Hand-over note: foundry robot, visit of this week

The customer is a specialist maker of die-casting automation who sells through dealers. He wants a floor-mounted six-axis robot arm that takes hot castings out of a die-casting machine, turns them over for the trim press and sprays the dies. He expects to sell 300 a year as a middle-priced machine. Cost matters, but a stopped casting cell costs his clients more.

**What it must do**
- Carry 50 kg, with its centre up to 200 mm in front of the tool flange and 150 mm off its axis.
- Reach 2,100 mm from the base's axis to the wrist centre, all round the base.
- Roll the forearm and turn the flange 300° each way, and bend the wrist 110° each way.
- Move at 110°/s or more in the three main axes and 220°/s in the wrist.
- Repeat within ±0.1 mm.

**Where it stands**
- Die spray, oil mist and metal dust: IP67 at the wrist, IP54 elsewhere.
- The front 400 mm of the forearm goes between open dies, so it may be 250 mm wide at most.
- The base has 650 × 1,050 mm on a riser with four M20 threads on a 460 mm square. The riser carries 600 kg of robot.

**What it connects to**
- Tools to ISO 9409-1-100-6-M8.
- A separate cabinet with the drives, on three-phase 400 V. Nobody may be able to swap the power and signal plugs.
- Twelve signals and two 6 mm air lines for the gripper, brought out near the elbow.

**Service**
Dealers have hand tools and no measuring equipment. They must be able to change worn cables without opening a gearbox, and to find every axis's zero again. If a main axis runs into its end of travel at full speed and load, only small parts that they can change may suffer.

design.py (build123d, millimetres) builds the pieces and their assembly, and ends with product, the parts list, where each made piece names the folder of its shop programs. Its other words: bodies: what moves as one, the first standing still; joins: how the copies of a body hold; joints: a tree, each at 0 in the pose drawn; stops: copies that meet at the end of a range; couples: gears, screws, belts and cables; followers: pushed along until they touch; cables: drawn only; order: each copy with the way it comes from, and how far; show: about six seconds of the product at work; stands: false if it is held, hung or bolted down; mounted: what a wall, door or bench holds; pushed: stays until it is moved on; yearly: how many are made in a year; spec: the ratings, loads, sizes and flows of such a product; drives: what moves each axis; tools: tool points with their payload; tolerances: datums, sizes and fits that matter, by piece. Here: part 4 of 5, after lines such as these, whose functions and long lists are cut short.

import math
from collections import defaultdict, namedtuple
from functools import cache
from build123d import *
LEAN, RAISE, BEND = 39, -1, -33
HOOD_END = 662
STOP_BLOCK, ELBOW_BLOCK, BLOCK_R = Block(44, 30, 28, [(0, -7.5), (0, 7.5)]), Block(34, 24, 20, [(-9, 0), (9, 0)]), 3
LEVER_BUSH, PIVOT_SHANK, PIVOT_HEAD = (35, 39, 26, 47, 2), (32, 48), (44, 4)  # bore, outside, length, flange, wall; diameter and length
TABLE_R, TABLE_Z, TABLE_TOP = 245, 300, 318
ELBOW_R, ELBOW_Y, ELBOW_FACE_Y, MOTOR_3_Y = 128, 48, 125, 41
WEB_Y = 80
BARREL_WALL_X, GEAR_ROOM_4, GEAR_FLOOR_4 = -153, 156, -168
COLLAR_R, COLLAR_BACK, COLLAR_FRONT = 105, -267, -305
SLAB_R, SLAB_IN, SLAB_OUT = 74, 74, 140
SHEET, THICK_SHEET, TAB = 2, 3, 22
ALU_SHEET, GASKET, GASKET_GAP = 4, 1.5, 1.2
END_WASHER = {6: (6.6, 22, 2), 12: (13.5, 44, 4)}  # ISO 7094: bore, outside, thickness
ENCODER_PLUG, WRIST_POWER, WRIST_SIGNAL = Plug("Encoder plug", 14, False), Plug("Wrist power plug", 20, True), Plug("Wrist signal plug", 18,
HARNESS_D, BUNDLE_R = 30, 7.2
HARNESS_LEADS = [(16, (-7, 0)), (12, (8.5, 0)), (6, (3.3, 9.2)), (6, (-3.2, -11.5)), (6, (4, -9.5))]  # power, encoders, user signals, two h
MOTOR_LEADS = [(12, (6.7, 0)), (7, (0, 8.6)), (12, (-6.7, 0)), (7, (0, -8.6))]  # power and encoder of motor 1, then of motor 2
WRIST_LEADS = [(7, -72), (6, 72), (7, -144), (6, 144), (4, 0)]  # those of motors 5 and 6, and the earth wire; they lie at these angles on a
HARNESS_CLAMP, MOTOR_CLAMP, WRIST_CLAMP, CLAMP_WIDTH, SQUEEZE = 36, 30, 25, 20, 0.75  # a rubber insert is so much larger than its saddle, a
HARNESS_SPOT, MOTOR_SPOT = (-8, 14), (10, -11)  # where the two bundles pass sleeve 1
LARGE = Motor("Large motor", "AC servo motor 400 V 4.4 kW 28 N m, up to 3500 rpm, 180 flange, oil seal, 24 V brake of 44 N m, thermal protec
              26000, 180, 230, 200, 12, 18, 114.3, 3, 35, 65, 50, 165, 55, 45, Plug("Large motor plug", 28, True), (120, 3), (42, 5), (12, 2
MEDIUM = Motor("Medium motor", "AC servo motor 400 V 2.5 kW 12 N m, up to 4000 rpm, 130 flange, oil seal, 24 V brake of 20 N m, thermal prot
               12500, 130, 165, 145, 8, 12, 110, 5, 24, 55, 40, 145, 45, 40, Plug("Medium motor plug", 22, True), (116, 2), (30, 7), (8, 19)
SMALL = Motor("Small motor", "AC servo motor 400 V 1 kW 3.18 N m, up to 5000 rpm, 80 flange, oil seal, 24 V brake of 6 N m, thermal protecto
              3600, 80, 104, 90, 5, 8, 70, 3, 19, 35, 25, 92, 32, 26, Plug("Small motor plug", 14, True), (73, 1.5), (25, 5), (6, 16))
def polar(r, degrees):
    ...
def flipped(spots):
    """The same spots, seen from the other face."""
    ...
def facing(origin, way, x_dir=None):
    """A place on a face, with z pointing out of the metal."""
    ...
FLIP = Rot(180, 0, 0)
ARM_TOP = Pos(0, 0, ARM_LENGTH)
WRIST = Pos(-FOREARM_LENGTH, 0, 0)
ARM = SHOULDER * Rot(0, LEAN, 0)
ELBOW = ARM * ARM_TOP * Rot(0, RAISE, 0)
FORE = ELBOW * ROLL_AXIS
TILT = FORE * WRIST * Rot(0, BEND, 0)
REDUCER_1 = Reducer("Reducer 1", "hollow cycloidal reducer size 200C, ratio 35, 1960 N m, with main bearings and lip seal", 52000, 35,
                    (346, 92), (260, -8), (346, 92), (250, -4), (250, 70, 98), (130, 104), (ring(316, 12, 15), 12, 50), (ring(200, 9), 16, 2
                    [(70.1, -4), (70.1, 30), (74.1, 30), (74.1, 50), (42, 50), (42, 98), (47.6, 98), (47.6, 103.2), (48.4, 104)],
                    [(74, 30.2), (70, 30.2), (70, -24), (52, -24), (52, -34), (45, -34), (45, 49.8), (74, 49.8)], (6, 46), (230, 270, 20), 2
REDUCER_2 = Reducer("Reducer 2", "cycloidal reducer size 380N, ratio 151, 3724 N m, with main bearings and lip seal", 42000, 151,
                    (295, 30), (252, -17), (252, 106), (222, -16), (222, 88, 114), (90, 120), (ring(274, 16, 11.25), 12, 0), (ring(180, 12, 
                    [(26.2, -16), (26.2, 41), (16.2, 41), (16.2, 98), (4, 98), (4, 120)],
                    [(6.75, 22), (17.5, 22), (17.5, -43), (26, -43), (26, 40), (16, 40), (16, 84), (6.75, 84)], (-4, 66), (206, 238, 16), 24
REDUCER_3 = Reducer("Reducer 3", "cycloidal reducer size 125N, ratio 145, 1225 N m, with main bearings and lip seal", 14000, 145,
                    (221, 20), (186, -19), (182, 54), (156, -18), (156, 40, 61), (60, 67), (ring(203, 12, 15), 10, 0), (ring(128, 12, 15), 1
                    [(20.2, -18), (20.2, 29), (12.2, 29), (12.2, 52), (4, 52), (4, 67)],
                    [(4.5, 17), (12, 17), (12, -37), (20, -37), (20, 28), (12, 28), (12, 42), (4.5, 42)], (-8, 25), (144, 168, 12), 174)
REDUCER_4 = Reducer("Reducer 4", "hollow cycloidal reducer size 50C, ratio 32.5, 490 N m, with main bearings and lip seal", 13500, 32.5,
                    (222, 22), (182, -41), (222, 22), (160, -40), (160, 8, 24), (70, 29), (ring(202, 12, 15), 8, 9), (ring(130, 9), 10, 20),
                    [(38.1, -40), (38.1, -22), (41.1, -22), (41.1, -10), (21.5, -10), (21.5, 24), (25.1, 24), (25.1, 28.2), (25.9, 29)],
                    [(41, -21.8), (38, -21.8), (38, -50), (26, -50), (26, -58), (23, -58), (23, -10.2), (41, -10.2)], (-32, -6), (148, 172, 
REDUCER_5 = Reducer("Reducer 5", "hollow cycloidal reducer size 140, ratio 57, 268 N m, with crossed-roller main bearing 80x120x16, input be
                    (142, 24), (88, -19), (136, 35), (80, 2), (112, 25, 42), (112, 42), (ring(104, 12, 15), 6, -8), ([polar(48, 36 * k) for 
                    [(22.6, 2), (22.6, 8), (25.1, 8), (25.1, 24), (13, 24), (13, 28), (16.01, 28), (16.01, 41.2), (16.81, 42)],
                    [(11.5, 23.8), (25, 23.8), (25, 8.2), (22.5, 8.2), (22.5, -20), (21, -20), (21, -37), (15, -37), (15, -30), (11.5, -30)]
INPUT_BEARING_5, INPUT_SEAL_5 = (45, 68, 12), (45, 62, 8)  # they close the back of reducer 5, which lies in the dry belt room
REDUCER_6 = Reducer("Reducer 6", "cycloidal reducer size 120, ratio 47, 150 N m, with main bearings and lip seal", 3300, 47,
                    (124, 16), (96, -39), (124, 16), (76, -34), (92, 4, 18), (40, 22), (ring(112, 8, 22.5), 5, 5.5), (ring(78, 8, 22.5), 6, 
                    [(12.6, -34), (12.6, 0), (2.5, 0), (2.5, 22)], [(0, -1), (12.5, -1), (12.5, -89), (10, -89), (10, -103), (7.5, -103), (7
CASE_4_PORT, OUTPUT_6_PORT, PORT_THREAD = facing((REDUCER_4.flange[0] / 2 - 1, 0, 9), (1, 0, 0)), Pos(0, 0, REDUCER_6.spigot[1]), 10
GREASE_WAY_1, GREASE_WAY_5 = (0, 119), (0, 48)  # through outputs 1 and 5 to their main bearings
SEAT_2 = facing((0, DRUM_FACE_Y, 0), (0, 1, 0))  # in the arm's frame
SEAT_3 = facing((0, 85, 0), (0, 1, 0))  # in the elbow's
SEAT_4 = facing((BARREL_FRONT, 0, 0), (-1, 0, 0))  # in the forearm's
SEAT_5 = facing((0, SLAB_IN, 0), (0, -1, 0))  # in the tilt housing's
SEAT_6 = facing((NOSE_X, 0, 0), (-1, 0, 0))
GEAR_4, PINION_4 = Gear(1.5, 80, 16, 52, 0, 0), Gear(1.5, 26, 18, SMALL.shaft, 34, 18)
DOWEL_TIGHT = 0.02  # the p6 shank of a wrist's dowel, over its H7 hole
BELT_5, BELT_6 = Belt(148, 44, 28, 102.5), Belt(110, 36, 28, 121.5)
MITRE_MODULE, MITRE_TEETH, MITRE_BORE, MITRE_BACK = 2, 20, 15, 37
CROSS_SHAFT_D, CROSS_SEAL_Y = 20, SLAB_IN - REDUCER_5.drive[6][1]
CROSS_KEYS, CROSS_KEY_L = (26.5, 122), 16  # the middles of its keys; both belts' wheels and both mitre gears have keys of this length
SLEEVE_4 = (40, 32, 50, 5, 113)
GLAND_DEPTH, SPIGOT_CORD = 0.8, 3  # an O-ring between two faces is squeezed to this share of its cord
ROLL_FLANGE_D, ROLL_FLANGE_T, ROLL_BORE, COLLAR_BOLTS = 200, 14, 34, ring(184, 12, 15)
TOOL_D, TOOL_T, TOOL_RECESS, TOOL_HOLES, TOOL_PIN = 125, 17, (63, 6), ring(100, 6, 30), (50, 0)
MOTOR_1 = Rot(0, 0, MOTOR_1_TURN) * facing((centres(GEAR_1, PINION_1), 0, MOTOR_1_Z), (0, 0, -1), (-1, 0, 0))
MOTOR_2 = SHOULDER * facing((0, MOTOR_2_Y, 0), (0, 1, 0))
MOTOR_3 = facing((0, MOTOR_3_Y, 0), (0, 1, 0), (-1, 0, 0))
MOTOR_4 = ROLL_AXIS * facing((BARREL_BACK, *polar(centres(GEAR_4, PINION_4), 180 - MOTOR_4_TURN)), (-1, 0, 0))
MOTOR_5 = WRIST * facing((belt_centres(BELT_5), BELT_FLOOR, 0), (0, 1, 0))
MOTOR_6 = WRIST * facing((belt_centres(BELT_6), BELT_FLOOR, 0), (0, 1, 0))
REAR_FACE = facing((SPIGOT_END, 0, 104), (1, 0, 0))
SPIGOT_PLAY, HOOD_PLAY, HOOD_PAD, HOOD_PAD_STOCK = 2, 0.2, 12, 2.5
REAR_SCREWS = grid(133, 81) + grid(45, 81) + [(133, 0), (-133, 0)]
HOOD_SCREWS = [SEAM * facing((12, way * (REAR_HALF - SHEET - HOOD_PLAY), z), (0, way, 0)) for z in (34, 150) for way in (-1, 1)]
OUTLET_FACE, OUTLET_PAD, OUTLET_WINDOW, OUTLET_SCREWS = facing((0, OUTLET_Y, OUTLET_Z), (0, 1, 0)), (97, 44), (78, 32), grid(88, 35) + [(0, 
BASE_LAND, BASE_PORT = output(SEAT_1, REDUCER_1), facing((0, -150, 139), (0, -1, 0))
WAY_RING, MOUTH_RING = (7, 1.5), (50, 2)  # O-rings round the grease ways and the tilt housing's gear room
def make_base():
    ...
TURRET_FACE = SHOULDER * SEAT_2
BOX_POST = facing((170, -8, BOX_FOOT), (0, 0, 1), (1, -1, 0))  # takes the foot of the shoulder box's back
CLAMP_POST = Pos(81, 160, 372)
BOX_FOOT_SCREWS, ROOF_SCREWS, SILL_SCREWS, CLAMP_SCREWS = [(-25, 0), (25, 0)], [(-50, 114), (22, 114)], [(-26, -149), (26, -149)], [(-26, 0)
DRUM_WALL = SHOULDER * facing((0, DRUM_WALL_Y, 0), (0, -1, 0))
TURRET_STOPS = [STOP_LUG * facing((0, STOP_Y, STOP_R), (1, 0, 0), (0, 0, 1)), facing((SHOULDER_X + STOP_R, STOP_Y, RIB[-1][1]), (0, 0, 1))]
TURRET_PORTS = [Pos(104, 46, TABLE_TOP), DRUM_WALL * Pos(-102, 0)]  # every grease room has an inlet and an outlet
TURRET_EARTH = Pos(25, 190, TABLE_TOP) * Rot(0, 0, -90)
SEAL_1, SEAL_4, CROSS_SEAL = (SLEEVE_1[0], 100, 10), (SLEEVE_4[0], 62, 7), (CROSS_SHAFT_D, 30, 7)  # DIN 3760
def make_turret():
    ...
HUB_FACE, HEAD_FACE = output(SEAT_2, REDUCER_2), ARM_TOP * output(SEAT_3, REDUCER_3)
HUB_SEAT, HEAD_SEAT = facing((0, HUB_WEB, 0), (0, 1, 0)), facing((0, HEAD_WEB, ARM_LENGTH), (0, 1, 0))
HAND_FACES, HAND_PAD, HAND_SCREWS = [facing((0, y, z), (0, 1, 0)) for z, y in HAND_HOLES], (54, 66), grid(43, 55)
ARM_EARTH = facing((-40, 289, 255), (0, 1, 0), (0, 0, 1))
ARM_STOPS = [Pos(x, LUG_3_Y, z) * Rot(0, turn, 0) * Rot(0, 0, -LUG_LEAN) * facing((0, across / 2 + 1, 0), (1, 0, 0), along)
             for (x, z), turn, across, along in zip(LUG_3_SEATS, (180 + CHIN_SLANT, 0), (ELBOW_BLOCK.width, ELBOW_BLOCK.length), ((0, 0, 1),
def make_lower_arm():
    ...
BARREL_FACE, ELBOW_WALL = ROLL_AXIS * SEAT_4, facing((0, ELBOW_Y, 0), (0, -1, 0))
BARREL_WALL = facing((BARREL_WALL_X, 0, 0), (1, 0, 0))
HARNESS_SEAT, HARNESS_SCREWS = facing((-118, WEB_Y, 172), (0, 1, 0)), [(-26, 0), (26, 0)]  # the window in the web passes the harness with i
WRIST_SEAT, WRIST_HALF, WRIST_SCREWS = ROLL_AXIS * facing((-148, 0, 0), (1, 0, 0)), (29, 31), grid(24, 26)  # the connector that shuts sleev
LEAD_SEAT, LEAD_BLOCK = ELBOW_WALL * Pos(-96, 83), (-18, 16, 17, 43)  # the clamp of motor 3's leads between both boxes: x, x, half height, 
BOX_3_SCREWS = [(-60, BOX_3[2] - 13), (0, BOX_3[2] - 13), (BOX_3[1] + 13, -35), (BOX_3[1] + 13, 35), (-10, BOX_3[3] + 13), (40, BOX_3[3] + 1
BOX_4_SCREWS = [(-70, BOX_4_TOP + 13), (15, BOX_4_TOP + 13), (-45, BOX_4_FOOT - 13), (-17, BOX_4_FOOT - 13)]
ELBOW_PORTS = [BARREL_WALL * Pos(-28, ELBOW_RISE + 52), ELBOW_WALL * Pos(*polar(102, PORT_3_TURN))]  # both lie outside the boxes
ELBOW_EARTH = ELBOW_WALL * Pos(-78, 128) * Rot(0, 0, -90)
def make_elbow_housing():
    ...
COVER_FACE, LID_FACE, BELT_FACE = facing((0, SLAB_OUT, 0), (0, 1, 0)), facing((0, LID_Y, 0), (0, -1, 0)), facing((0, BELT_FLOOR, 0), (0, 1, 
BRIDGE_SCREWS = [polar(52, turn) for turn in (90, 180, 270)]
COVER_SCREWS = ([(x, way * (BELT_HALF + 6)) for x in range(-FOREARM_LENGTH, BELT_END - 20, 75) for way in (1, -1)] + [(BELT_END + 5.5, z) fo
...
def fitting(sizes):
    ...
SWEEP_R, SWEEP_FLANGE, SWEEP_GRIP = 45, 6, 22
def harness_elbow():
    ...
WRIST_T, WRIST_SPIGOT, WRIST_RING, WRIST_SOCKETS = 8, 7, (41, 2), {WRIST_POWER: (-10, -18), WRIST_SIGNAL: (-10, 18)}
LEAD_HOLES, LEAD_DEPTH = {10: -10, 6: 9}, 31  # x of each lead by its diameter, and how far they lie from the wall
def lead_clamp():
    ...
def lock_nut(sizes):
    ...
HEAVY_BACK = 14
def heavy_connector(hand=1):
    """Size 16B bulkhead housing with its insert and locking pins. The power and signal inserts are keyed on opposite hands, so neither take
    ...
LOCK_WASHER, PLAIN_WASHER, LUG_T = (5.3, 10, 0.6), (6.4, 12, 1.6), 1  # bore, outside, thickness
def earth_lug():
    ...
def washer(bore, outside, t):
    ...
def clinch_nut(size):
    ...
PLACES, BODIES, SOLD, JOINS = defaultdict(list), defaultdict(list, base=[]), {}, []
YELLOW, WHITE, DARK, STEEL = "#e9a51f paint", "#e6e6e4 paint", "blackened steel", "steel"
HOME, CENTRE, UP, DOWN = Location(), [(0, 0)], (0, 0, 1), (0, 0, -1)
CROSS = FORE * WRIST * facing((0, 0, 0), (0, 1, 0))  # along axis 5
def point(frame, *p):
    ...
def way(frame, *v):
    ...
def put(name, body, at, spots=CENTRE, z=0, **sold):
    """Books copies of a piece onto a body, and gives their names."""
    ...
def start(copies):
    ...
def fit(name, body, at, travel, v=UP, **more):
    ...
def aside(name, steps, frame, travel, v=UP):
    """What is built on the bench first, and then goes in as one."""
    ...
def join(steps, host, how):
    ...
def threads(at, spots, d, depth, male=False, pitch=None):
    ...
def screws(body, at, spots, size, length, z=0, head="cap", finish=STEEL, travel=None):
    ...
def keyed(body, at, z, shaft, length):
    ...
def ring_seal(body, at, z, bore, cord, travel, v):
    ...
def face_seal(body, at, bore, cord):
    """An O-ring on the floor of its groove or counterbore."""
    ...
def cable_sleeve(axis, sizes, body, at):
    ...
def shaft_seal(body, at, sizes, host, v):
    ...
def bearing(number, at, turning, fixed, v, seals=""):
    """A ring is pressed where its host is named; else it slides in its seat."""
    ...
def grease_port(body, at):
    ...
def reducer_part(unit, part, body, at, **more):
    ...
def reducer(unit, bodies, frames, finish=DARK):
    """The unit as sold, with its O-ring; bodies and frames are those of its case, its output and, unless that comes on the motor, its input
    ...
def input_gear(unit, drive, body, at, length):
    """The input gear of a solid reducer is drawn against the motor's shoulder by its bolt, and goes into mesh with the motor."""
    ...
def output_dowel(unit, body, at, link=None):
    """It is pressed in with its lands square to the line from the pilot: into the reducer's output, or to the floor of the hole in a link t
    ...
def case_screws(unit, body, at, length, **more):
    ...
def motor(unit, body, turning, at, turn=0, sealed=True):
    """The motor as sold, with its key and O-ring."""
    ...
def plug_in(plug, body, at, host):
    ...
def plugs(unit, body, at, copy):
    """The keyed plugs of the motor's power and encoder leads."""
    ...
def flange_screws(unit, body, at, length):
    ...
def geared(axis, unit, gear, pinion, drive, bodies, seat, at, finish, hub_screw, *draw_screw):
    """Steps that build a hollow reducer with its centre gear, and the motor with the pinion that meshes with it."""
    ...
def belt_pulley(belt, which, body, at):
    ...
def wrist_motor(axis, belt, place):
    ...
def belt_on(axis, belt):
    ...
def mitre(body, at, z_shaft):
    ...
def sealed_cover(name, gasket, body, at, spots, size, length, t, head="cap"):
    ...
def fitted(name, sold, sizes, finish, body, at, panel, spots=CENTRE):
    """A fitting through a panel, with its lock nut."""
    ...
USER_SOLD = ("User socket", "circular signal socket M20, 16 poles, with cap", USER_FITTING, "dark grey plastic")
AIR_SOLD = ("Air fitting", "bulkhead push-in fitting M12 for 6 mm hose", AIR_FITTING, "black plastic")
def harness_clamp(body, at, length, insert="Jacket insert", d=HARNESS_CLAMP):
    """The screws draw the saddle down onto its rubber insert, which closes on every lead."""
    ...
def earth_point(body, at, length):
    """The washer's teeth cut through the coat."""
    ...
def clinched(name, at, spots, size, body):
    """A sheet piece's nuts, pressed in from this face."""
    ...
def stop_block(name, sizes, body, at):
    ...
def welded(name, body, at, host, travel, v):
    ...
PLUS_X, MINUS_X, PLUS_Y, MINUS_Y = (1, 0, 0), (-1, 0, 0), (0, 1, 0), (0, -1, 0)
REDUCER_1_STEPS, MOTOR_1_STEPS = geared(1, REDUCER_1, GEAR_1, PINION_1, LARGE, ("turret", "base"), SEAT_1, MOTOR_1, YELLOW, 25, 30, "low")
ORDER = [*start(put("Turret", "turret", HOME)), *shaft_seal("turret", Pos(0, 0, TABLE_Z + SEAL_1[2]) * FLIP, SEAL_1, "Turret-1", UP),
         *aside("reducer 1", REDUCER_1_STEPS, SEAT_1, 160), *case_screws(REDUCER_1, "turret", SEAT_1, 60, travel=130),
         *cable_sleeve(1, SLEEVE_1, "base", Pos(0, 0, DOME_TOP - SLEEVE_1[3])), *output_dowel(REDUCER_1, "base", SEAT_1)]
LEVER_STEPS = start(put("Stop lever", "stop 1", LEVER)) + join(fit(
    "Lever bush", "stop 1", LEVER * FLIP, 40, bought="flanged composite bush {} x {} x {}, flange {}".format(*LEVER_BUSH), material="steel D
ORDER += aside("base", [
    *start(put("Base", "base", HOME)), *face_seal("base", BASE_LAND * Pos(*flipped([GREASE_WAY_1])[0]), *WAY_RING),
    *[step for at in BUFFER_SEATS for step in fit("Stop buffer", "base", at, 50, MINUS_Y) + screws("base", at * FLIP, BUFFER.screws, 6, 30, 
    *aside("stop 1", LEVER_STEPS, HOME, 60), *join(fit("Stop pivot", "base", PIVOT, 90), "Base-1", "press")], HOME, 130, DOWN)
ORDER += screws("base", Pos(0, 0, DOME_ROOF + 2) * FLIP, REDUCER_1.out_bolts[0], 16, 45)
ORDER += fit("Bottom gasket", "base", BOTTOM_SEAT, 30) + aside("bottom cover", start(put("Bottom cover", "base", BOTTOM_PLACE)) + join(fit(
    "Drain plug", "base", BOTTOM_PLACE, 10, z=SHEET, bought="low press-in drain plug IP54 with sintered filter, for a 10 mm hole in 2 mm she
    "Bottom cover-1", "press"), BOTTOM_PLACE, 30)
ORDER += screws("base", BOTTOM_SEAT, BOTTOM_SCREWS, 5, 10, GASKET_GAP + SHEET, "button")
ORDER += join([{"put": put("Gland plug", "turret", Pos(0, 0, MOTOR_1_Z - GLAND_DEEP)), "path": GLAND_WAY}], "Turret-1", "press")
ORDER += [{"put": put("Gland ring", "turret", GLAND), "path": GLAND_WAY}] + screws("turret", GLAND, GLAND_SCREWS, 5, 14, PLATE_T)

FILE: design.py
ORDER += aside("motor 1", MOTOR_1_STEPS, MOTOR_1, 450, DOWN) + flange_screws(LARGE, "turret", MOTOR_1, 35) + plugs(LARGE, "turret", MOTOR_1, 1)
ORDER += grease_port("base", BASE_PORT) + [step for at in TURRET_PORTS for step in grease_port("turret", at)]

# ---- Axis 2
ORDER += aside("reducer 2", reducer(REDUCER_2, ("turret", "arm"), (TURRET_FACE, ARM * SEAT_2)), TURRET_FACE, 200)
ORDER += case_screws(REDUCER_2, "turret", TURRET_FACE, 50) + output_dowel(REDUCER_2, "arm", ARM * SEAT_2)
ORDER += aside("motor 2", motor(LARGE, "turret", "rotor 2", MOTOR_2) + input_gear(REDUCER_2, LARGE, "rotor 2", TURRET_FACE, 90), MOTOR_2, 480, DOWN)
ORDER += flange_screws(LARGE, "turret", MOTOR_2, 35) + plugs(LARGE, "turret", MOTOR_2, 2)
ORDER += [step for at in TURRET_STOPS for step in stop_block("Stop block", STOP_BLOCK, "turret", at)] + harness_clamp("turret", CLAMP_POST, 12) + earth_point("turret", TURRET_EARTH, 10)
ORDER += aside("arm", start(put("Lower arm", "arm", ARM)) + [step for at, unit in ((HUB_FACE, REDUCER_2), (HEAD_FACE, REDUCER_3)) for step in face_seal(
    "arm", ARM * at * Pos(0, 0, unit.head[2] - unit.spigot[1]), unit.spigot[0] - 2 * SPIGOT_CORD, SPIGOT_CORD)], ARM, 220, PLUS_Y)
ORDER += screws("arm", ARM * HUB_SEAT, REDUCER_2.out_bolts[0], 16, 45, -2) + grease_port("arm", ARM * HUB_SEAT)
ORDER += [step for at in ARM_STOPS for step in stop_block("Elbow stop block", ELBOW_BLOCK, "arm", ARM * at)] + earth_point("arm", ARM * ARM_EARTH, 10)
for face in HAND_FACES:
    ORDER += (fit("Hand hole cover", "arm", ARM * face, 30) + screws("arm", ARM * face, HAND_SCREWS, 6, 12, HAND_COVER_T)
              + harness_clamp("arm", ARM * face * Pos(0, 0, HAND_COVER_T), 8))

# ---- Axes 3 and 4, built up on the elbow housing
CASE_3, CASE_4 = ELBOW * SEAT_3, FORE * SEAT_4
REDUCER_4_STEPS, MOTOR_4_STEPS = geared(4, REDUCER_4, GEAR_4, PINION_4, SMALL, ("elbow", "forearm"), CASE_4, ELBOW * MOTOR_4, YELLOW, 20, 16)
ROLL_PLACE = CASE_4 * Pos(0, 0, REDUCER_4.head[2])
# The wrist's leads come on their connector. Their plugs go through sleeve 4 one by one, and the coil hangs from the roll flange until the forearm is put over it.
WRIST_CONNECTOR_STEPS = (start(put("Wrist connector", "elbow", ELBOW * WRIST_SEAT, bought="sealed bulkhead connector IP67, a 12-pole power socket 500 V 10 A and a 12-pole signal socket, with leads and earth wire",
                                   material="aluminium A380", finish="nickel")) + ring_seal("elbow", ELBOW * WRIST_SEAT, -WRIST_SPIGOT / 2, *WRIST_RING, 10, DOWN))
ORDER += aside("elbow", [
    *start(put("Elbow housing", "elbow", ELBOW)), *shaft_seal("elbow", FORE * facing((GEAR_FLOOR_4 + SEAL_4[2], 0, 0), MINUS_X), SEAL_4, "Elbow housing-1", UP),
    *earth_point("elbow", ELBOW * ELBOW_EARTH, 10), *aside("reducer 4", REDUCER_4_STEPS, CASE_4, 120), *case_screws(REDUCER_4, "elbow", CASE_4, 30, finish=YELLOW),
    *cable_sleeve(4, SLEEVE_4, "forearm", CASE_4 * Pos(0, 0, REDUCER_4.spigot[1]) * FLIP), *output_dowel(REDUCER_4, "forearm", CASE_4),
    *aside("roll flange", start(put("Roll flange", "forearm", ROLL_PLACE)) + face_seal("forearm", ROLL_PLACE * ROLL_GROOVE.at, *ROLL_GROOVE[2:4]), ROLL_PLACE, 30),
    *screws("forearm", ROLL_PLACE, REDUCER_4.out_bolts[0], 10, 30, ROLL_FLANGE_T),
    *aside("motor 4", MOTOR_4_STEPS, ELBOW * MOTOR_4, 330, DOWN), *flange_screws(SMALL, "elbow", ELBOW * MOTOR_4, 16), *plugs(SMALL, "elbow", ELBOW * MOTOR_4, 1),
    *aside("reducer 3", reducer(REDUCER_3, ("elbow", "arm"), (CASE_3, ARM * ARM_TOP * SEAT_3)), CASE_3, 100),
    *case_screws(REDUCER_3, "elbow", CASE_3, 40), *output_dowel(REDUCER_3, "arm", ARM * ARM_TOP * SEAT_3),
    *aside("motor 3", motor(MEDIUM, "elbow", "rotor 3", ELBOW * MOTOR_3) + input_gear(REDUCER_3, MEDIUM, "rotor 3", CASE_3 * Rot(0, 0, 180), 45), ELBOW * MOTOR_3, 340, DOWN),
    *flange_screws(MEDIUM, "elbow", ELBOW * MOTOR_3, 25),
    *[step for at in (*[ELBOW * port for port in ELBOW_PORTS], CASE_4 * CASE_4_PORT) for step in grease_port("elbow", at)],
    *aside("wrist connector", WRIST_CONNECTOR_STEPS, ELBOW * WRIST_SEAT, 20), *screws("elbow", ELBOW * WRIST_SEAT, WRIST_SCREWS, 4, 16, WRIST_T)], HOME, 300, MINUS_Y)
ORDER += screws("arm", ARM * HEAD_SEAT, REDUCER_3.out_bolts[0], 12, 40, -2, travel=110) + grease_port("arm", ARM * HEAD_SEAT)

# ---- Axes 5 and 6: the wrist, and the forearm that carries it with both motors
CASE_5, CASE_6, INPUT_6 = FORE * WRIST * SEAT_5, TILT * SEAT_6, Rot(0, 0, 180 / MITRE_TEETH + BEND)
NOSE, TOOL_PLACE = TILT * facing((0, 0, 0), MINUS_X) * INPUT_6, CASE_6 * Pos(0, 0, REDUCER_6.head[2])
BRIDGE = FORE * WRIST * BELT_FACE
# The dowels of tool flange and tilt housing and the cross shaft's bearing are pressed on the bench, so they only slide into their reducers.
FLANGE_STEPS = start(put("Tool flange", "flange", TOOL_PLACE)) + output_dowel(REDUCER_6, "flange", CASE_6, "Tool flange-1")
CROSS_SEAT = CROSS * Pos(0, 0, MITRE_BACK)
CROSS_STEPS = start(put("Cross shaft", "cross shaft", CROSS)) + bearing(6002, CROSS_SEAT, ("cross shaft", "Cross shaft-1"), ("tilt",), DOWN)
CIRCLIP_STEPS = join(fit("Circlip", "tilt", CROSS_SEAT * FLIP, 30, bought="bore circlip DIN 472 32 x 1.2, groove 33.7 x 1.3", material="spring steel", finish=DARK, flexible=True),
                     "Reducer 5 output-1", "snap")
WRIST_STEPS = [
    *start(put("Tilt housing", "tilt", TILT)), *output_dowel(REDUCER_5, "tilt", TILT * SEAT_5, "Tilt housing-1"),
    *face_seal("tilt", TILT * TILT_FACE, *MOUTH_RING), *face_seal("tilt", TILT * TILT_FACE * Pos(*flipped([GREASE_WAY_5])[0]), *WAY_RING),
    *aside("input 6", [*start(reducer_part(REDUCER_6, "input", "input 6", CASE_6 * INPUT_6)), *bearing(6204, NOSE * Pos(0, 0, MITRE_BACK), ("input 6", "Reducer 6 input-1"), ("tilt",), DOWN),
                       *mitre("input 6", NOSE, CROSS_KEYS[0])], CASE_6, 160),
    *fit("Bearing retainer", "tilt", TILT * NOSE_FLOOR, 100), *screws("tilt", TILT * NOSE_FLOOR, RETAINER_SCREWS, 4, 12, ALU_SHEET - COUNTERSINK / 2 + 1.12 * 4, "flat", WHITE, 70),
    *aside("reducer 6", reducer(REDUCER_6, ("tilt", "flange"), (CASE_6, CASE_6), "aluminium"), CASE_6, 60),
    *case_screws(REDUCER_6, "tilt", CASE_6, 20), *grease_port("flange", CASE_6 * OUTPUT_6_PORT),
    *aside("tool flange", FLANGE_STEPS, TOOL_PLACE, 30), *screws("flange", TOOL_PLACE, REDUCER_6.out_bolts[0], 6, 20, TOOL_T - 7),
    *aside("reducer 5", [*reducer(REDUCER_5, ("forearm", "tilt", "input 5"), (CASE_5, TILT * SEAT_5, CROSS * Pos(0, 0, SLAB_IN) * FLIP), WHITE),
                         *shaft_seal("input 5", CROSS * Pos(0, 0, CROSS_SEAL_Y) * FLIP, CROSS_SEAL, "Reducer 5 input-1", DOWN),
                         *aside("cross shaft", CROSS_STEPS, CROSS, 130, DOWN), *CIRCLIP_STEPS,
                         *mitre("cross shaft", CROSS, CROSS_KEYS[0]), *keyed("input 5", CROSS, BELT_5.y, WHEEL_5_BORE, CROSS_KEY_L)], CROSS, 90),
    *screws("tilt", TILT * TILT_SEAT, REDUCER_5.out_bolts[0], 8, 25, -2, travel=100), *grease_port("tilt", TILT * TILT_PORT), *grease_port("tilt", TILT * TILT_INLET)]
ORDER += aside("forearm", [
    *start(put("Forearm", "forearm", FORE)), *[step for groove in (COLLAR_GROOVE, CASE_5_GROOVE) for step in face_seal("forearm", FORE * groove.at, groove.bore, groove.cord)],
    *aside("wrist", WRIST_STEPS, CROSS, 230, DOWN), *screws("forearm", FORE * WRIST * BELT_FACE, REDUCER_5.bolts[0], 6, 20, travel=80),
    *belt_pulley(BELT_5, "wheel", "input 5", CROSS * Pos(0, 0, BELT_5.y)), *keyed("cross shaft", CROSS, CROSS_KEYS[1], MITRE_BORE, CROSS_KEY_L),
    *belt_pulley(BELT_6, "wheel", "cross shaft", CROSS * Pos(0, 0, BELT_6.y)), *wrist_motor(6, BELT_6, MOTOR_6), *wrist_motor(5, BELT_5, MOTOR_5), *belt_on(5, BELT_5), *belt_on(6, BELT_6),
    *bearing(6002, CROSS * Pos(0, 0, SLAB_OUT - CROSS_BEARING[2]), ("cross shaft", "Cross shaft-1"), ("forearm",), UP, "-2RS"),
    *fit("Bearing bridge", "forearm", BRIDGE, 60), *screws("forearm", BRIDGE, BRIDGE_SCREWS, 5, 55, BRIDGE_HEIGHT - BRIDGE_HOLES.sink[1]),
    *sealed_cover("Belt cover", "Belt gasket", "forearm", FORE * COVER_FACE, COVER_SCREWS, 4, 12, ALU_SHEET, "flat"), *grease_port("forearm", FORE * PURGE_PORT)], FORE, 80, MINUS_X)
COLLAR_FACE = FORE * facing((COLLAR_FRONT, 0, 0), MINUS_X)
ORDER += [{"put": screws("forearm", COLLAR_FACE, [spot], 8, 40, finish=WHITE)[0]["put"], "path": [way(COLLAR_FACE, 0, 0, 50), way(COLLAR_FACE, *spot, 0)]} for spot in COLLAR_BOLTS]
ORDER += plugs(SMALL, "forearm", FORE * MOTOR_6, 2) + plugs(SMALL, "forearm", FORE * MOTOR_5, 3) + earth_point("forearm", FORE * FOREARM_EARTH, 10)
ORDER += harness_clamp("forearm", FORE * LEAD_BRIDGE, 12, "Wrist leads insert", WRIST_CLAMP) + sealed_cover("Motor lid", "Motor gasket", "forearm", FORE * LID_FACE, LID_SCREWS, 4, 12, ALU_SHEET, "flat")

# ---- The harness, which has lain on the turret, goes through the web's window plug by plug; all that holds it is split or open.
ORDER += fit("Harness elbow", "elbow", ELBOW * HARNESS_SEAT, 30, bought="split long-sweep flange elbow for a 30 mm harness, with gasket", material="PA6", finish="black plastic")
ORDER += screws("elbow", ELBOW * HARNESS_SEAT, HARNESS_SCREWS, 5, 16, SWEEP_FLANGE)
ORDER += plugs(MEDIUM, "elbow", ELBOW * MOTOR_3, 1)
ORDER += [step for plug, spot in WRIST_SOCKETS.items() for step in plug_in(plug, "elbow", ELBOW * WRIST_SEAT * Pos(*spot, WRIST_T) * FLIP, "Wrist connector-1")]
ORDER += fit("Lead clamp", "elbow", ELBOW * LEAD_SEAT, 20, bought="split twin clamp for leads of 10 and 6 mm", material="PA6", finish="black plastic")
ORDER += screws("elbow", ELBOW * LEAD_SEAT, CENTRE, 5, 55, LEAD_BLOCK[3])

# ---- The boxes over the motors
ORDER += aside("box 4", [
    *start(put("Motor 4 box", "elbow", ELBOW)), *welded("Motor 4 roof", "elbow", ELBOW, "Motor 4 box", 40, UP), *welded("Motor 4 floor", "elbow", ELBOW, "Motor 4 box", 60, DOWN),
    *fitted(*USER_SOLD, "elbow", ELBOW * USER_SOCKET, SHEET), *[step for at in AIR_OUTLETS for step in fitted(*AIR_SOLD, "elbow", ELBOW * at, SHEET)]], ELBOW, 330, PLUS_X)
ORDER += screws("elbow", ELBOW * BARREL_WALL, BOX_4_SCREWS, 5, 10, SHEET)
ORDER += aside("box 3", [*start(put("Motor 3 box", "elbow", ELBOW)), *welded("Motor 3 cap", "elbow", ELBOW, "Motor 3 box", 160, UP)], ELBOW, 300, MINUS_Y)
ORDER += screws("elbow", ELBOW * ELBOW_WALL, BOX_3_SCREWS, 5, 10, SHEET)
ORDER += aside("box back", start(put("Shoulder box back", "turret", HOME))
               + clinched("Shoulder box back", BACK_FACE * Pos(0, 0, -THICK_SHEET) * Rot(0, 180, 0), BACK_SCREWS, 5, "turret"), HOME, 400)
ORDER += screws("turret", BOX_POST, BOX_FOOT_SCREWS, 6, 12, THICK_SHEET)
ORDER += aside("shoulder box", [*start(put("Shoulder box wall", "turret", HOME)), *welded("Shoulder box roof", "turret", HOME, "Shoulder box wall", 200, PLUS_Y),
                                *welded("Shoulder box floor", "turret", HOME, "Shoulder box wall", 80, DOWN)], HOME, 380, MINUS_Y)
ORDER += screws("turret", DRUM_WALL, ROOF_SCREWS + SILL_SCREWS, 6, 10, SHEET) + screws("turret", BACK_FACE, BACK_SCREWS, 5, 8, SHEET)

# ---- The base's connectors and covers
PANEL_TOP, EARTH, OUTLET_LID = PANEL * PLATE_TOP, PANEL * Pos(*EARTH_SPOT) * FLIP, OUTLET_FACE * Pos(0, 0, GASKET_GAP)
BOARD_PLACE = OUTLET_LID * FLIP * Pos(0, 0, STANDOFF)
HEAVY_SOLD = [("Heavy connector", "500 V, contacts of 5 to 40 A, coding A"), ("Heavy signal connector", "250 V, 48 signal contacts, coding B")]
ORDER += fit("Outlet gasket", "base", OUTLET_FACE, 30) + aside("battery", [
    *start(put("Outlet lid", "base", OUTLET_LID)),
    *fit("Standoff", "base", OUTLET_LID * FLIP, 20, spots=BOARD_SCREWS, bought="hexagon standoff M3x10, male and female", material="brass C360", finish="brass",
         threads=threads(HOME, CENTRE, 3, 6, True) + threads(Pos(0, 0, STANDOFF), CENTRE, 3, 7)),
    *fit("Battery board", "base", BOARD_PLACE, 30), *screws("base", BOARD_PLACE, BOARD_SCREWS, 3, 6, BOARD[2])], OUTLET_LID, 60)
ORDER += screws("base", OUTLET_LID, OUTLET_SCREWS, 5, 16, PLATE_T) + fit("Connector gasket", "base", REAR_FACE, 30)
ORDER += aside("connectors", [
    *start(put("Connector plate", "base", PANEL)),
    *[step for (name, contacts), spot in zip(HEAVY_SOLD, HEAVY_SPOTS) for step in fit(
        name, "base", PANEL_TOP, 40, spots=[spot], bought=f"heavy-duty modular bulkhead connector size 16B, {contacts}, with earth", material="aluminium A380", finish="light grey paint", grams=300)],
    *screws("base", PANEL_TOP, PLATE_TAPS[0].spots, 4, 8, 4), *fitted(*USER_SOLD, "base", PANEL_TOP, PLATE_T, [USER_SPOT]), *fitted(*AIR_SOLD, "base", PANEL_TOP, PLATE_T, AIR_SPOTS),
    *earth_point("base", EARTH, 8), *aside("bracket", start(put("Harness bracket", "base", HOME)) + clinched("Harness bracket", BRACKET_NUTS.at, BRACKET_NUTS.spots, 5, "base"), PANEL, 30, DOWN),
    *screws("base", PANEL * FLIP, flipped(BRACKET_SCREWS), 5, 8, THICK_SHEET),
    *harness_clamp("base", BRACKET_CLAMPS[0], 8, "Harness insert"), *harness_clamp("base", BRACKET_CLAMPS[1], 8, "Motor leads insert", MOTOR_CLAMP)], PANEL, 200)
ORDER += screws("base", PANEL_TOP, REAR_SCREWS, 6, 16)
ORDER += aside("hood", [*start(put("Hood", "base", HOME)), *welded("Hood end", "base", facing((HOOD_END - SHEET, 0, 0), PLUS_X), "Hood", 30, UP)], HOME, 320, PLUS_X)
ORDER += [step for at in HOOD_SCREWS for step in screws("base", at, CENTRE, 5, 10, HOOD_PLAY + SHEET, "button", YELLOW)]


def laid_out(legs):
    """Body, place and bend radius of each corner, and the runs before and after it. A leg is a body, a frame, and corners (x, y, z) or (x, y, z, radius) in that frame."""
    corners = [(body, (frame * Pos(*p[:3])).position, p[3:]) for body, frame, *spots in legs for p in spots]
    runs = [b[1] - a[1] for a, b in zip(corners, corners[1:])]
    return [(*corner, before, after) for corner, before, after in zip(corners, runs[:1] + runs, runs + runs[-1:])]


def cable(d, *legs, finish="black rubber"):
    """Straight runs with bends between them, of three diameters or of the corner's own radius; two bends share a run that is too short for both."""
    corners, through = laid_out(legs), []
    wanted = [0, *[(radius[0] if radius else 3.1 * d) * math.tan(math.radians(before.get_angle(after)) / 2) for _, _, radius, before, after in corners], 0]
    for (body, corner, _, before, after), last, own, following in zip(corners, wanted, wanted[1:], wanted[2:]):
        setback = own / max(1, (last + own) / (0.96 * before.length), (own + following) / (0.96 * after.length))
        ends = ((before.normalized(), -1), (after.normalized(), 1))[:1 + (setback > 0.01)]
        through += [[body, [round(v, 2) for v in corner + run * setback * sense], [round(v, 4) for v in run]] for run, sense in ends]
    return {"d": d, "finish": finish, "through": through}


def beside(spot, across, radius, *legs):
    """The legs of one lead of a bundle. Its spot is measured on the first run."""
    corners, out = laid_out(legs), []
    offset = Vector(*across) * spot[0] + corners[0][3].normalized().cross(Vector(*across)) * spot[1]
    for body, corner, _, before, after in corners:
        a, b = before.normalized(), after.normalized()
        shift, inward = offset.dot(b) / (1 + a.dot(b)), b - a * a.dot(b)
        out.append((body, HOME, (*(corner + offset - a * shift), *([radius - offset.dot(inward.normalized())] if inward.length > 1e-6 else []))))
        offset -= (a + b) * shift
    return out


def from_plug(body, unit, at, which, *corners):
    """The leg that leaves a motor's power plug (0) or encoder plug (1); its corners are measured from the plug's mouth."""
    size = (unit.plug, ENCODER_PLUG)[which].size
    return body, at * sockets(unit)[which] * Pos(1.4 * size, 0, -0.55 * size), (0, 0, 0), *corners


def to_panel(u, v, behind, run, *before):
    """The leg that ends on the back of the connector plate; the corners before it are measured in the base."""
    return "base", HOME, *before, point(PANEL_TOP, u, v, -behind - run), point(PANEL_TOP, u, v, -behind)


def under_dome(x, y, z, last, clamp, d):
    """Down from sleeve 1, and three quarters of a turn round the dome to a clamp. This loop opens and closes as axis 1 turns."""
    loop, (_, clamp_y, clamp_z) = [(*polar(195, -67.5 - 45 * k), z) for k in range(5)], (clamp * Pos(0, 0, d / 2)).position
    return "base", HOME, (x, y, z), *loop, last[:2] + (z,), (last[2], clamp_y, clamp_z), (BRACKET_X + 26, clamp_y, clamp_z)


JACKET_END, OVER_GLAND = point(CLAMP_POST, 0, -20, HARNESS_CLAMP / 2), 402


def harness_lead(k, *to, **look):
    """From the end of the jacket on the turret, the harness's leads run loose through the gland to the base: 1.4 m between gland and clamp."""
    (x, y, z), (d, spot) = JACKET_END, HARNESS_LEADS[k]
    return cable(d, *beside(spot, PLUS_X, 58, ("turret", HOME, (x, y, z), (x, 100, z), (*HARNESS_SPOT, OVER_GLAND), (*HARNESS_SPOT, TABLE_TOP)),
                            under_dome(*HARNESS_SPOT, 26, (85, 170, 150), BRACKET_CLAMPS[0], HARNESS_CLAMP)), *to, **look)


def motor_lead(k, plug, *to):
    d, spot = MOTOR_LEADS[k]
    return cable(d, plug, *beside(spot, PLUS_X, 50, ("turret", HOME, (*MOTOR_SPOT, OVER_GLAND + 8), (*MOTOR_SPOT, TABLE_TOP)), under_dome(*MOTOR_SPOT, 60, (55, 150, 115), BRACKET_CLAMPS[1], MOTOR_CLAMP)), *to)


def to_jacket(u, v, *before):
    """Through the web's window at this spot, and round the elbow to the jacket."""
    x, y, z = HARNESS_SEAT.position
    return "elbow", ELBOW, *before, (x + u, y - 8, z + v), (x + u, y + SWEEP_R - v, z + v, SWEEP_R - v), (x + u, y + SWEEP_R - v, z + SWEEP_R + 2)


def in_window(u, v, y):
    return HARNESS_SEAT.position.X + u, y, HARNESS_SEAT.position.Z + v


def elbow_lead(d, first, u, v, y, *before, **look):
    return cable(d, first, to_jacket(u, v, *before, in_window(u, v, y)), **look)


COIL_R, COIL_PITCH, COIL_STEPS, COIL_X = 38, 44, 34, -560


def coiled(k, first, **look):
    """From the clamp in the forearm to the wrist connector, 1.3 m: the five lie side by side in a coil of over four turns, and axis 4 winds it one turn closer or wider."""
    d, turn = WRIST_LEADS[k]
    run_in = [(-110, BUNDLE_R, -64), (-90, 19, -36), (-45, 32, -13)]
    last = (45 * COIL_STEPS, COIL_PITCH * COIL_STEPS / 8)
    rows = [*run_in, *[(45 * j, COIL_R, COIL_PITCH * j / 8) for j in range(COIL_STEPS + 1)], *[(last[0] - a, r, last[1] - x) for a, r, x in run_in[::-1]]]
    coil = [(COIL_X + x, *polar(r, turn + a - rows[0][0]), COIL_R) for a, r, x in rows]
    return cable(d, first, ("forearm", FORE, (LEAD_BRIDGE.position.X - 22, *coil[0][1:3]), *coil), ("elbow", FORE, (WRIST_SEAT.position.X - WRIST_SPIGOT, *coil[-1][1:3])), **look)


def wrist_lead(k, place, which):
    over = [(12, 0, 0), (42, 0, -13), (115, 0, -13)] if place is MOTOR_6 else [(23, 0, 0)]
    return coiled(k, from_plug("forearm", SMALL, FORE * place, which, *over))


def from_wrist(plug, v):
    """The leg of one of the two leads that leave a plug on the wrist connector side by side."""
    return "elbow", ELBOW * WRIST_SEAT * Pos(*WRIST_SOCKETS[plug], WRIST_T + 0.55 * plug.size), (1.4 * plug.size, v, 0), (1.4 * plug.size + 7, v, 0)


def past_clamp(d, z):
    return LEAD_SEAT.position.X + LEAD_HOLES[d], ELBOW_Y - LEAD_DEPTH, z


def from_lug(body, at, *corners):
    return body, at, (-23, 0, 3.8), *corners


POWER, SIGNAL, HOSE, EARTH_WIRE = HEAVY_SPOTS[0][1], HEAVY_SPOTS[1][1], "blue plastic", "green plastic"
ROUND_SHOULDER = ("turret", HOME, JACKET_END, (81, 262, 390), (-190, 334, 390))
# Supply, all from the cabinet through the two heavy connectors; it fuses each rail, and its stop button drops the drives' contactor and the brakes' rail.
#   400 V three-phase, one drive to each motor: 1 and 2 take 12 A (34 A peak, 4 mm2), 3 takes 7 A (20 A, 2.5 mm2), 4 to 6 take 3 A (9 A, 1 mm2).
#   Each power lead has an earth core, which bonds its motor, and through the bare seat the link that carries it, to the earth screw in the base.
#   The elbow has an earth wire of its own in the harness; others bond the forearm to the elbow, and the lower arm to the turret.
#   24 V 5 A: each brake has a relay output of its own, and a pair in its motor's power lead.
#   5 V 1 A: each encoder has a serial input of its drive, by its encoder lead; the battery board keeps their turn counts at 3.6 V.
#   Motors 1 and 2 have leads of their own. One harness takes those of 3 to 6, the elbow's earth wire, twelve user signals with a supply and a return (24 V 1 A, 14 wires of 0.14 mm2) and two air hoses
#   to the elbow, where those of 5 and 6 share one power plug and one signal plug on the wrist connector.
#   It has a jacket from the turret to the elbow, which is drawn without its cores
CABLES = [
    cable(HARNESS_D, ROUND_SHOULDER, ("arm", ARM, (0, 334, 30), (0, 311, 300), (0, 311, 455), (0, 300, 550), (0, 300, 890)),
          ("elbow", ELBOW, (-126, 320, 334), in_window(0, 162, WEB_Y + SWEEP_R), in_window(0, SWEEP_R + 2, WEB_Y + SWEEP_R))),
    harness_lead(0, to_panel(-32, POWER, HEAVY_BACK, 30, (328, 13, 58))), harness_lead(1, to_panel(-38, SIGNAL, HEAVY_BACK, 23, (340, 17, 72))),
    harness_lead(2, to_panel(*USER_SPOT, USER_FITTING.tail, 25, (320, 0, 66), (342, -6, 38), (368, 14, 38))),
    *[harness_lead(k, to_panel(*outlet, AIR_FITTING.tail, 40), finish=HOSE) for k, outlet in enumerate(AIR_SPOTS, 3)],
    motor_lead(0, from_plug("turret", LARGE, MOTOR_1, 0, (61, 0, 0), (61, 0, 85)), to_panel(-53, POWER, HEAVY_BACK, 50, (320, -48, 69))),
    motor_lead(1, from_plug("turret", LARGE, MOTOR_1, 1, (81, 0, 0), (81, 0, 77)), to_panel(-55, SIGNAL, HEAVY_BACK, 30, (325, -62, 78))),
    motor_lead(2, from_plug("turret", LARGE, MOTOR_2, 0, (66, 0, 0), (80, 0, 120)), to_panel(-78, POWER, HEAVY_BACK, 80)),
    motor_lead(3, from_plug("turret", LARGE, MOTOR_2, 1, (96, 0, 0), (150, 40, 147)), to_panel(-72, SIGNAL, HEAVY_BACK, 25, (335, -63, 56))),
    cable(4, ("base", BOARD_PLACE * Pos(*BOARD_PLUG), (0, 0, 9), (0, 0, 40)), ("base", HOME, (0, 180, 100), (130, 120, 100), (190, 20, 112)), to_panel(-22, SIGNAL, HEAVY_BACK, 80)),
    cable(4, from_lug("base", EARTH, (-40, 0, 3.8), (-55, 20, 40)), to_panel(-18, POWER + 8, HEAVY_BACK, 22), finish=EARTH_WIRE),
    cable(4, from_lug("turret", TURRET_EARTH, (-36, 0, 3.8)), *beside((-17.5, 0), PLUS_X, 93, ROUND_SHOULDER, ("arm", ARM, (0, 334, 30), (0, 323, 150)))[2:],
          ("arm", ARM * ARM_EARTH, (-45, 0, 3.8), (-23, 0, 3.8)), finish=EARTH_WIRE),
    elbow_lead(4, from_lug("elbow", ELBOW * ELBOW_EARTH, (-37, 0, 3.8)), 12.3, 2, 18, (-79, 18, 174), finish=EARTH_WIRE),

    elbow_lead(10, from_plug("elbow", MEDIUM, ELBOW * MOTOR_3, 0, (75, 0, 0)), 3.5, -9.3, 17, past_clamp(10, 28), past_clamp(10, 110)),
    elbow_lead(6, from_plug("elbow", MEDIUM, ELBOW * MOTOR_3, 1, (67, 0, 0)), 11, -4.2, 24, past_clamp(6, -20), past_clamp(6, 115)),
    elbow_lead(7, from_plug("elbow", SMALL, ELBOW * MOTOR_4, 0, (30, 0, 0)), -2.8, 0, -28),
    elbow_lead(6, from_plug("elbow", SMALL, ELBOW * MOTOR_4, 1, (40, 0, 0)), 4.6, 0.2, -17),
    *[elbow_lead(d, from_wrist(plug, way * (d + 1) / 2), u, v, 52)
      for plug, d, way, u, v in ((WRIST_SIGNAL, 6, 1, -5.5, 10), (WRIST_SIGNAL, 6, -1, -10.8, 3.7), (WRIST_POWER, 7, 1, -10.8, -3.7), (WRIST_POWER, 7, -1, -5.5, -10))],
    elbow_lead(6, ("elbow", ELBOW * USER_SOCKET, (0, 0, -USER_FITTING.tail)), 1.2, 11.7, -14, (28, -147, 160), (28, -14, 196)),
    *[elbow_lead(6, ("elbow", ELBOW * at, (0, 0, -AIR_FITTING.tail), (0, 0, -34)), u, v, y, (turn, at.position.Y, 172), (turn, y, 186), finish=HOSE)
      for at, (u, v), y, turn in zip(AIR_OUTLETS, ((1.8, 5.7), (7.8, 8.8)), (-4, 6), (10, 19))],
    wrist_lead(0, MOTOR_5, 0), wrist_lead(1, MOTOR_5, 1), wrist_lead(2, MOTOR_6, 0), wrist_lead(3, MOTOR_6, 1),
    coiled(4, from_lug("forearm", FORE * FOREARM_EARTH, (-38, 0, 3.8), (-38, -40, 3.8)), finish=EARTH_WIRE),
]

if __name__ == "__main__":
    assembly = Compound(children=[
        *[at * make_centre_gear_1() for at in PLACES["Centre gear 1"]],  # Centre gear 1
        *[at * make_pinion_1() for at in PLACES["Pinion 1"]],  # Pinion 1
        *[at * make_turret() for at in PLACES["Turret"]],  # Turret
        *[at * make_cable_sleeve_1() for at in PLACES["Cable sleeve 1"]],  # Cable sleeve 1
        *[at * make_sleeve_liner_1() for at in PLACES["Sleeve liner 1"]],  # Sleeve liner 1
        *[at * make_stop_lever() for at in PLACES["Stop lever"]],  # Stop lever
        *[at * make_stop_pivot() for at in PLACES["Stop pivot"]],  # Stop pivot
        *[at * make_stop_buffer() for at in PLACES["Stop buffer"]],  # Stop buffer
        *[at * make_base() for at in PLACES["Base"]],  # Base
        *[at * make_bottom_gasket() for at in PLACES["Bottom gasket"]],  # Bottom gasket
        *[at * make_bottom_cover() for at in PLACES["Bottom cover"]],  # Bottom cover
        *[at * make_stop_block() for at in PLACES["Stop block"]],  # Stop block
        *[at * make_elbow_stop_block() for at in PLACES["Elbow stop block"]],  # Elbow stop block
        *[at * make_gland_plug() for at in PLACES["Gland plug"]],  # Gland plug
        *[at * make_gland_ring() for at in PLACES["Gland ring"]],  # Gland ring
        *[at * make_jacket_insert() for at in PLACES["Jacket insert"]],  # Jacket insert
        *[at * make_harness_insert() for at in PLACES["Harness insert"]],  # Harness insert
        *[at * make_motor_leads_insert() for at in PLACES["Motor leads insert"]],  # Motor leads insert
        *[at * make_wrist_leads_insert() for at in PLACES["Wrist leads insert"]],  # Wrist leads insert
        *[at * make_lower_arm() for at in PLACES["Lower arm"]],  # Lower arm
        *[at * make_hand_hole_cover() for at in PLACES["Hand hole cover"]],  # Hand hole cover
        *[at * make_centre_gear_4() for at in PLACES["Centre gear 4"]],  # Centre gear 4
        *[at * make_pinion_4() for at in PLACES["Pinion 4"]],  # Pinion 4
        *[at * make_elbow_housing() for at in PLACES["Elbow housing"]],  # Elbow housing
        *[at * make_cable_sleeve_4() for at in PLACES["Cable sleeve 4"]],  # Cable sleeve 4
        *[at * make_sleeve_liner_4() for at in PLACES["Sleeve liner 4"]],  # Sleeve liner 4
        *[at * make_roll_flange() for at in PLACES["Roll flange"]],  # Roll flange
        *[at * make_tilt_housing() for at in PLACES["Tilt housing"]],  # Tilt housing
        *[at * make_bearing_retainer() for at in PLACES["Bearing retainer"]],  # Bearing retainer
        *[at * make_tool_flange() for at in PLACES["Tool flange"]],  # Tool flange
        *[at * make_cross_shaft() for at in PLACES["Cross shaft"]],  # Cross shaft
        *[at * make_forearm() for at in PLACES["Forearm"]],  # Forearm
        *[at * make_motor_plate() for at in PLACES["Motor plate"]],  # Motor plate
        *[at * make_bearing_bridge() for at in PLACES["Bearing bridge"]],  # Bearing bridge
        *[at * make_belt_gasket() for at in PLACES["Belt gasket"]],  # Belt gasket
        *[at * make_belt_cover() for at in PLACES["Belt cover"]],  # Belt cover
        *[at * make_motor_gasket() for at in PLACES["Motor gasket"]],  # Motor gasket
        *[at * make_motor_lid() for at in PLACES["Motor lid"]],  # Motor lid
        *[at * make_motor_4_box() for at in PLACES["Motor 4 box"]],  # Motor 4 box
        *[at * make_motor_4_roof() for at in PLACES["Motor 4 roof"]],  # Motor 4 roof
        *[at * make_motor_4_floor() for at in PLACES["Motor 4 floor"]],  # Motor 4 floor
        *[at * make_motor_3_box() for at in PLACES["Motor 3 box"]],  # Motor 3 box
        *[at * make_motor_3_cap() for at in PLACES["Motor 3 cap"]],  # Motor 3 cap
        *[at * make_shoulder_box_back() for at in PLACES["Shoulder box back"]],  # Shoulder box back
        *[at * make_shoulder_box_wall() for at in PLACES["Shoulder box wall"]],  # Shoulder box wall
        *[at * make_shoulder_box_roof() for at in PLACES["Shoulder box roof"]],  # Shoulder box roof
        *[at * make_shoulder_box_floor() for at in PLACES["Shoulder box floor"]],  # Shoulder box floor
        *[at * make_outlet_gasket() for at in PLACES["Outlet gasket"]],  # Outlet gasket
        *[at * make_outlet_lid() for at in PLACES["Outlet lid"]],  # Outlet lid
        *[at * make_battery_board() for at in PLACES["Battery board"]],  # Battery board
        *[at * make_connector_gasket() for at in PLACES["Connector gasket"]],  # Connector gasket
        *[at * make_connector_plate() for at in PLACES["Connector plate"]],  # Connector plate
        *[at * make_harness_bracket() for at in PLACES["Harness bracket"]],  # Harness bracket
        *[at * make_hood() for at in PLACES["Hood"]],  # Hood
        *[at * make_hood_end() for at in PLACES["Hood end"]],  # Hood end
        *[at * fitting(AIR_FITTING) for at in PLACES["Air fitting"]],  # Air fitting
        *[at * bearing_ring(CROSS_BEARING, False) for at in PLACES["Bearing 6002 inner ring"]],  # Bearing 6002 inner ring
        *[at * bearing_ring(CROSS_BEARING, True) for at in PLACES["Bearing 6002 outer ring"]],  # Bearing 6002 outer ring
        *[at * bearing_ring(CROSS_BEARING, False) for at in PLACES["Bearing 6002-2RS inner ring"]],  # Bearing 6002-2RS inner ring
        *[at * bearing_ring(CROSS_BEARING, True) for at in PLACES["Bearing 6002-2RS outer ring"]],  # Bearing 6002-2RS outer ring
        *[at * bearing_ring(NOSE_BEARING, False) for at in PLACES["Bearing 6204 inner ring"]],  # Bearing 6204 inner ring
        *[at * bearing_ring(NOSE_BEARING, True) for at in PLACES["Bearing 6204 outer ring"]],  # Bearing 6204 outer ring
        *[at * toothed_belt(BELT_5) for at in PLACES["Belt 5"]],  # Belt 5
        *[at * toothed_belt(BELT_6) for at in PLACES["Belt 6"]],  # Belt 6
        *[at * clinch_nut(5) for at in PLACES["Clinch nut M5"]],  # Clinch nut M5
        *[at * circlip() for at in PLACES["Circlip"]],  # Circlip
        *[at * dowel(5, 10, DOWEL_TIGHT) for at in PLACES["Dowel 5x10"]],  # Dowel 5x10
        *[at * dowel(6, 12, DOWEL_TIGHT) for at in PLACES["Dowel 6x12"]],  # Dowel 6x12
        *[at * dowel(8, 16) for at in PLACES["Dowel 8x16"]],  # Dowel 8x16
        *[at * dowel(10, 20) for at in PLACES["Dowel 10x20"]],  # Dowel 10x20
        *[at * dowel(12, 24) for at in PLACES["Dowel 12x24"]],  # Dowel 12x24
        *[at * drain_plug() for at in PLACES["Drain plug"]],  # Drain plug
        *[at * earth_lug() for at in PLACES["Earth lug"]],  # Earth lug
        *[at * angled_plug(ENCODER_PLUG) for at in PLACES["Encoder plug"]],  # Encoder plug
        *[at * washer(*END_WASHER[6]) for at in PLACES["End washer M6"]],  # End washer M6
        *[at * washer(*END_WASHER[12]) for at in PLACES["End washer M12"]],  # End washer M12
        *[at * grease_plug() for at in PLACES["Grease plug"]],  # Grease plug
        *[at * harness_elbow() for at in PLACES["Harness elbow"]],  # Harness elbow
        *[at * heavy_connector() for at in PLACES["Heavy connector"]],  # Heavy connector
        *[at * heavy_connector(-1) for at in PLACES["Heavy signal connector"]],  # Heavy signal connector
        *[at * key(5, 5, 16) for at in PLACES["Key 5x5x16"]],  # Key 5x5x16
        *[at * key(6, 6, 25) for at in PLACES["Key 6x6x25"]],  # Key 6x6x25
        *[at * key(8, 7, 40) for at in PLACES["Key 8x7x40"]],  # Key 8x7x40
        *[at * key(10, 8, 50) for at in PLACES["Key 10x8x50"]],  # Key 10x8x50
        *[at * flanged_bush(*LEVER_BUSH) for at in PLACES["Lever bush"]],  # Lever bush
        *[at * motor_brake(LARGE) for at in PLACES["Large motor brake"]],  # Large motor brake
        *[at * motor_encoder(LARGE) for at in PLACES["Large motor encoder"]],  # Large motor encoder
        *[at * angled_plug(LARGE.plug) for at in PLACES["Large motor plug"]],  # Large motor plug
        *[at * motor_rotor(LARGE) for at in PLACES["Large motor rotor"]],  # Large motor rotor
        *[at * motor_stator(LARGE) for at in PLACES["Large motor stator"]],  # Large motor stator
        *[at * lead_clamp() for at in PLACES["Lead clamp"]],  # Lead clamp
        *[at * lip_seal(*CROSS_SEAL) for at in PLACES["Lip seal 20x30x7"]],  # Lip seal 20x30x7
        *[at * lip_seal(*SEAL_4) for at in PLACES["Lip seal 40x62x7"]],  # Lip seal 40x62x7
        *[at * lip_seal(*SEAL_1) for at in PLACES["Lip seal 80x100x10"]],  # Lip seal 80x100x10
        *[at * lock_nut(AIR_FITTING) for at in PLACES["Lock nut M12"]],  # Lock nut M12
        *[at * lock_nut(USER_FITTING) for at in PLACES["Lock nut M20"]],  # Lock nut M20
        *[at * washer(*LOCK_WASHER) for at in PLACES["Lock washer"]],  # Lock washer
        *[at * motor_brake(MEDIUM) for at in PLACES["Medium motor brake"]],  # Medium motor brake
        *[at * motor_encoder(MEDIUM) for at in PLACES["Medium motor encoder"]],  # Medium motor encoder
        *[at * angled_plug(MEDIUM.plug) for at in PLACES["Medium motor plug"]],  # Medium motor plug
        *[at * motor_rotor(MEDIUM) for at in PLACES["Medium motor rotor"]],  # Medium motor rotor
        *[at * motor_stator(MEDIUM) for at in PLACES["Medium motor stator"]],  # Medium motor stator
        *[at * mitre_gear() for at in PLACES["Mitre gear"]],  # Mitre gear
        *[at * o_ring(7, 1.5) for at in PLACES["O-ring 7x1.5"]],  # O-ring 7x1.5
        *[at * o_ring(41, 2) for at in PLACES["O-ring 41x2"]],  # O-ring 41x2
        *[at * o_ring(48, 1.5) for at in PLACES["O-ring 48x1.5"]],  # O-ring 48x1.5
        *[at * o_ring(50, 2) for at in PLACES["O-ring 50x2"]],  # O-ring 50x2
        *[at * o_ring(54, 3) for at in PLACES["O-ring 54x3"]],  # O-ring 54x3
        *[at * o_ring(73, 1.5) for at in PLACES["O-ring 73x1.5"]],  # O-ring 73x1.5
        *[at * o_ring(84, 3) for at in PLACES["O-ring 84x3"]],  # O-ring 84x3
        *[at * o_ring(85, 2) for at in PLACES["O-ring 85x2"]],  # O-ring 85x2
        *[at * o_ring(92, 2) for at in PLACES["O-ring 92x2"]],  # O-ring 92x2
        *[at * o_ring(93, 2) for at in PLACES["O-ring 93x2"]],  # O-ring 93x2
        *[at * o_ring(116, 2) for at in PLACES["O-ring 116x2"]],  # O-ring 116x2
        *[at * o_ring(120, 3) for at in PLACES["O-ring 120x3"]],  # O-ring 120x3
        *[at * o_ring(122, 2) for at in PLACES["O-ring 122x2"]],  # O-ring 122x2
        *[at * o_ring(146, 2) for at in PLACES["O-ring 146x2"]],  # O-ring 146x2
        *[at * o_ring(160, 2) for at in PLACES["O-ring 160x2"]],  # O-ring 160x2
        *[at * o_ring(177, 3) for at in PLACES["O-ring 177x3"]],  # O-ring 177x3
        *[at * o_ring(181, 3) for at in PLACES["O-ring 181x3"]],  # O-ring 181x3
        *[at * o_ring(247, 3) for at in PLACES["O-ring 247x3"]],  # O-ring 247x3
        *[at * o_ring(255, 3) for at in PLACES["O-ring 255x3"]],  # O-ring 255x3
        *[at * pulley(BELT_5, "motor") for at in PLACES["Pulley 5 motor"]],  # Pulley 5 motor
        *[at * pulley(BELT_5, "wheel") for at in PLACES["Pulley 5 wheel"]],  # Pulley 5 wheel
        *[at * pulley(BELT_6, "motor") for at in PLACES["Pulley 6 motor"]],  # Pulley 6 motor
        *[at * pulley(BELT_6, "wheel") for at in PLACES["Pulley 6 wheel"]],  # Pulley 6 wheel
        *[at * reducer_case(REDUCER_1) for at in PLACES["Reducer 1 case"]],  # Reducer 1 case
        *[at * reducer_input(REDUCER_1) for at in PLACES["Reducer 1 input"]],  # Reducer 1 input
        *[at * reducer_seal(REDUCER_1) for at in PLACES["Reducer 1 lip seal"]],  # Reducer 1 lip seal
        *[at * reducer_bearing(REDUCER_1) for at in PLACES["Reducer 1 main bearing"]],  # Reducer 1 main bearing
        *[at * reducer_output(REDUCER_1) for at in PLACES["Reducer 1 output"]],  # Reducer 1 output
        *[at * reducer_case(REDUCER_2) for at in PLACES["Reducer 2 case"]],  # Reducer 2 case
        *[at * reducer_input(REDUCER_2) for at in PLACES["Reducer 2 input"]],  # Reducer 2 input
        *[at * reducer_seal(REDUCER_2) for at in PLACES["Reducer 2 lip seal"]],  # Reducer 2 lip seal
        *[at * reducer_bearing(REDUCER_2) for at in PLACES["Reducer 2 main bearing"]],  # Reducer 2 main bearing
        *[at * reducer_output(REDUCER_2) for at in PLACES["Reducer 2 output"]],  # Reducer 2 output
        *[at * reducer_case(REDUCER_3) for at in PLACES["Reducer 3 case"]],  # Reducer 3 case
        *[at * reducer_input(REDUCER_3) for at in PLACES["Reducer 3 input"]],  # Reducer 3 input
        *[at * reducer_seal(REDUCER_3) for at in PLACES["Reducer 3 lip seal"]],  # Reducer 3 lip seal
        *[at * reducer_bearing(REDUCER_3) for at in PLACES["Reducer 3 main bearing"]],  # Reducer 3 main bearing
        *[at * reducer_output(REDUCER_3) for at in PLACES["Reducer 3 output"]],  # Reducer 3 output
        *[at * reducer_case(REDUCER_4) for at in PLACES["Reducer 4 case"]],  # Reducer 4 case
        *[at * reducer_input(REDUCER_4) for at in PLACES["Reducer 4 input"]],  # Reducer 4 input
        *[at * reducer_seal(REDUCER_4) for at in PLACES["Reducer 4 lip seal"]],  # Reducer 4 lip seal
        *[at * reducer_bearing(REDUCER_4) for at in PLACES["Reducer 4 main bearing"]],  # Reducer 4 main bearing
        *[at * reducer_output(REDUCER_4) for at in PLACES["Reducer 4 output"]],  # Reducer 4 output
        *[at * reducer_case(REDUCER_5) for at in PLACES["Reducer 5 case"]],  # Reducer 5 case
        *[at * reducer_input(REDUCER_5) for at in PLACES["Reducer 5 input"]],  # Reducer 5 input
        *[at * spun(race(INPUT_BEARING_5, 1)) for at in PLACES["Reducer 5 input bearing"]],  # Reducer 5 input bearing
        *[at * lip_seal(*INPUT_SEAL_5) for at in PLACES["Reducer 5 input seal"]],  # Reducer 5 input seal
        *[at * reducer_seal(REDUCER_5) for at in PLACES["Reducer 5 lip seal"]],  # Reducer 5 lip seal
        *[at * reducer_bearing(REDUCER_5) for at in PLACES["Reducer 5 main bearing"]],  # Reducer 5 main bearing
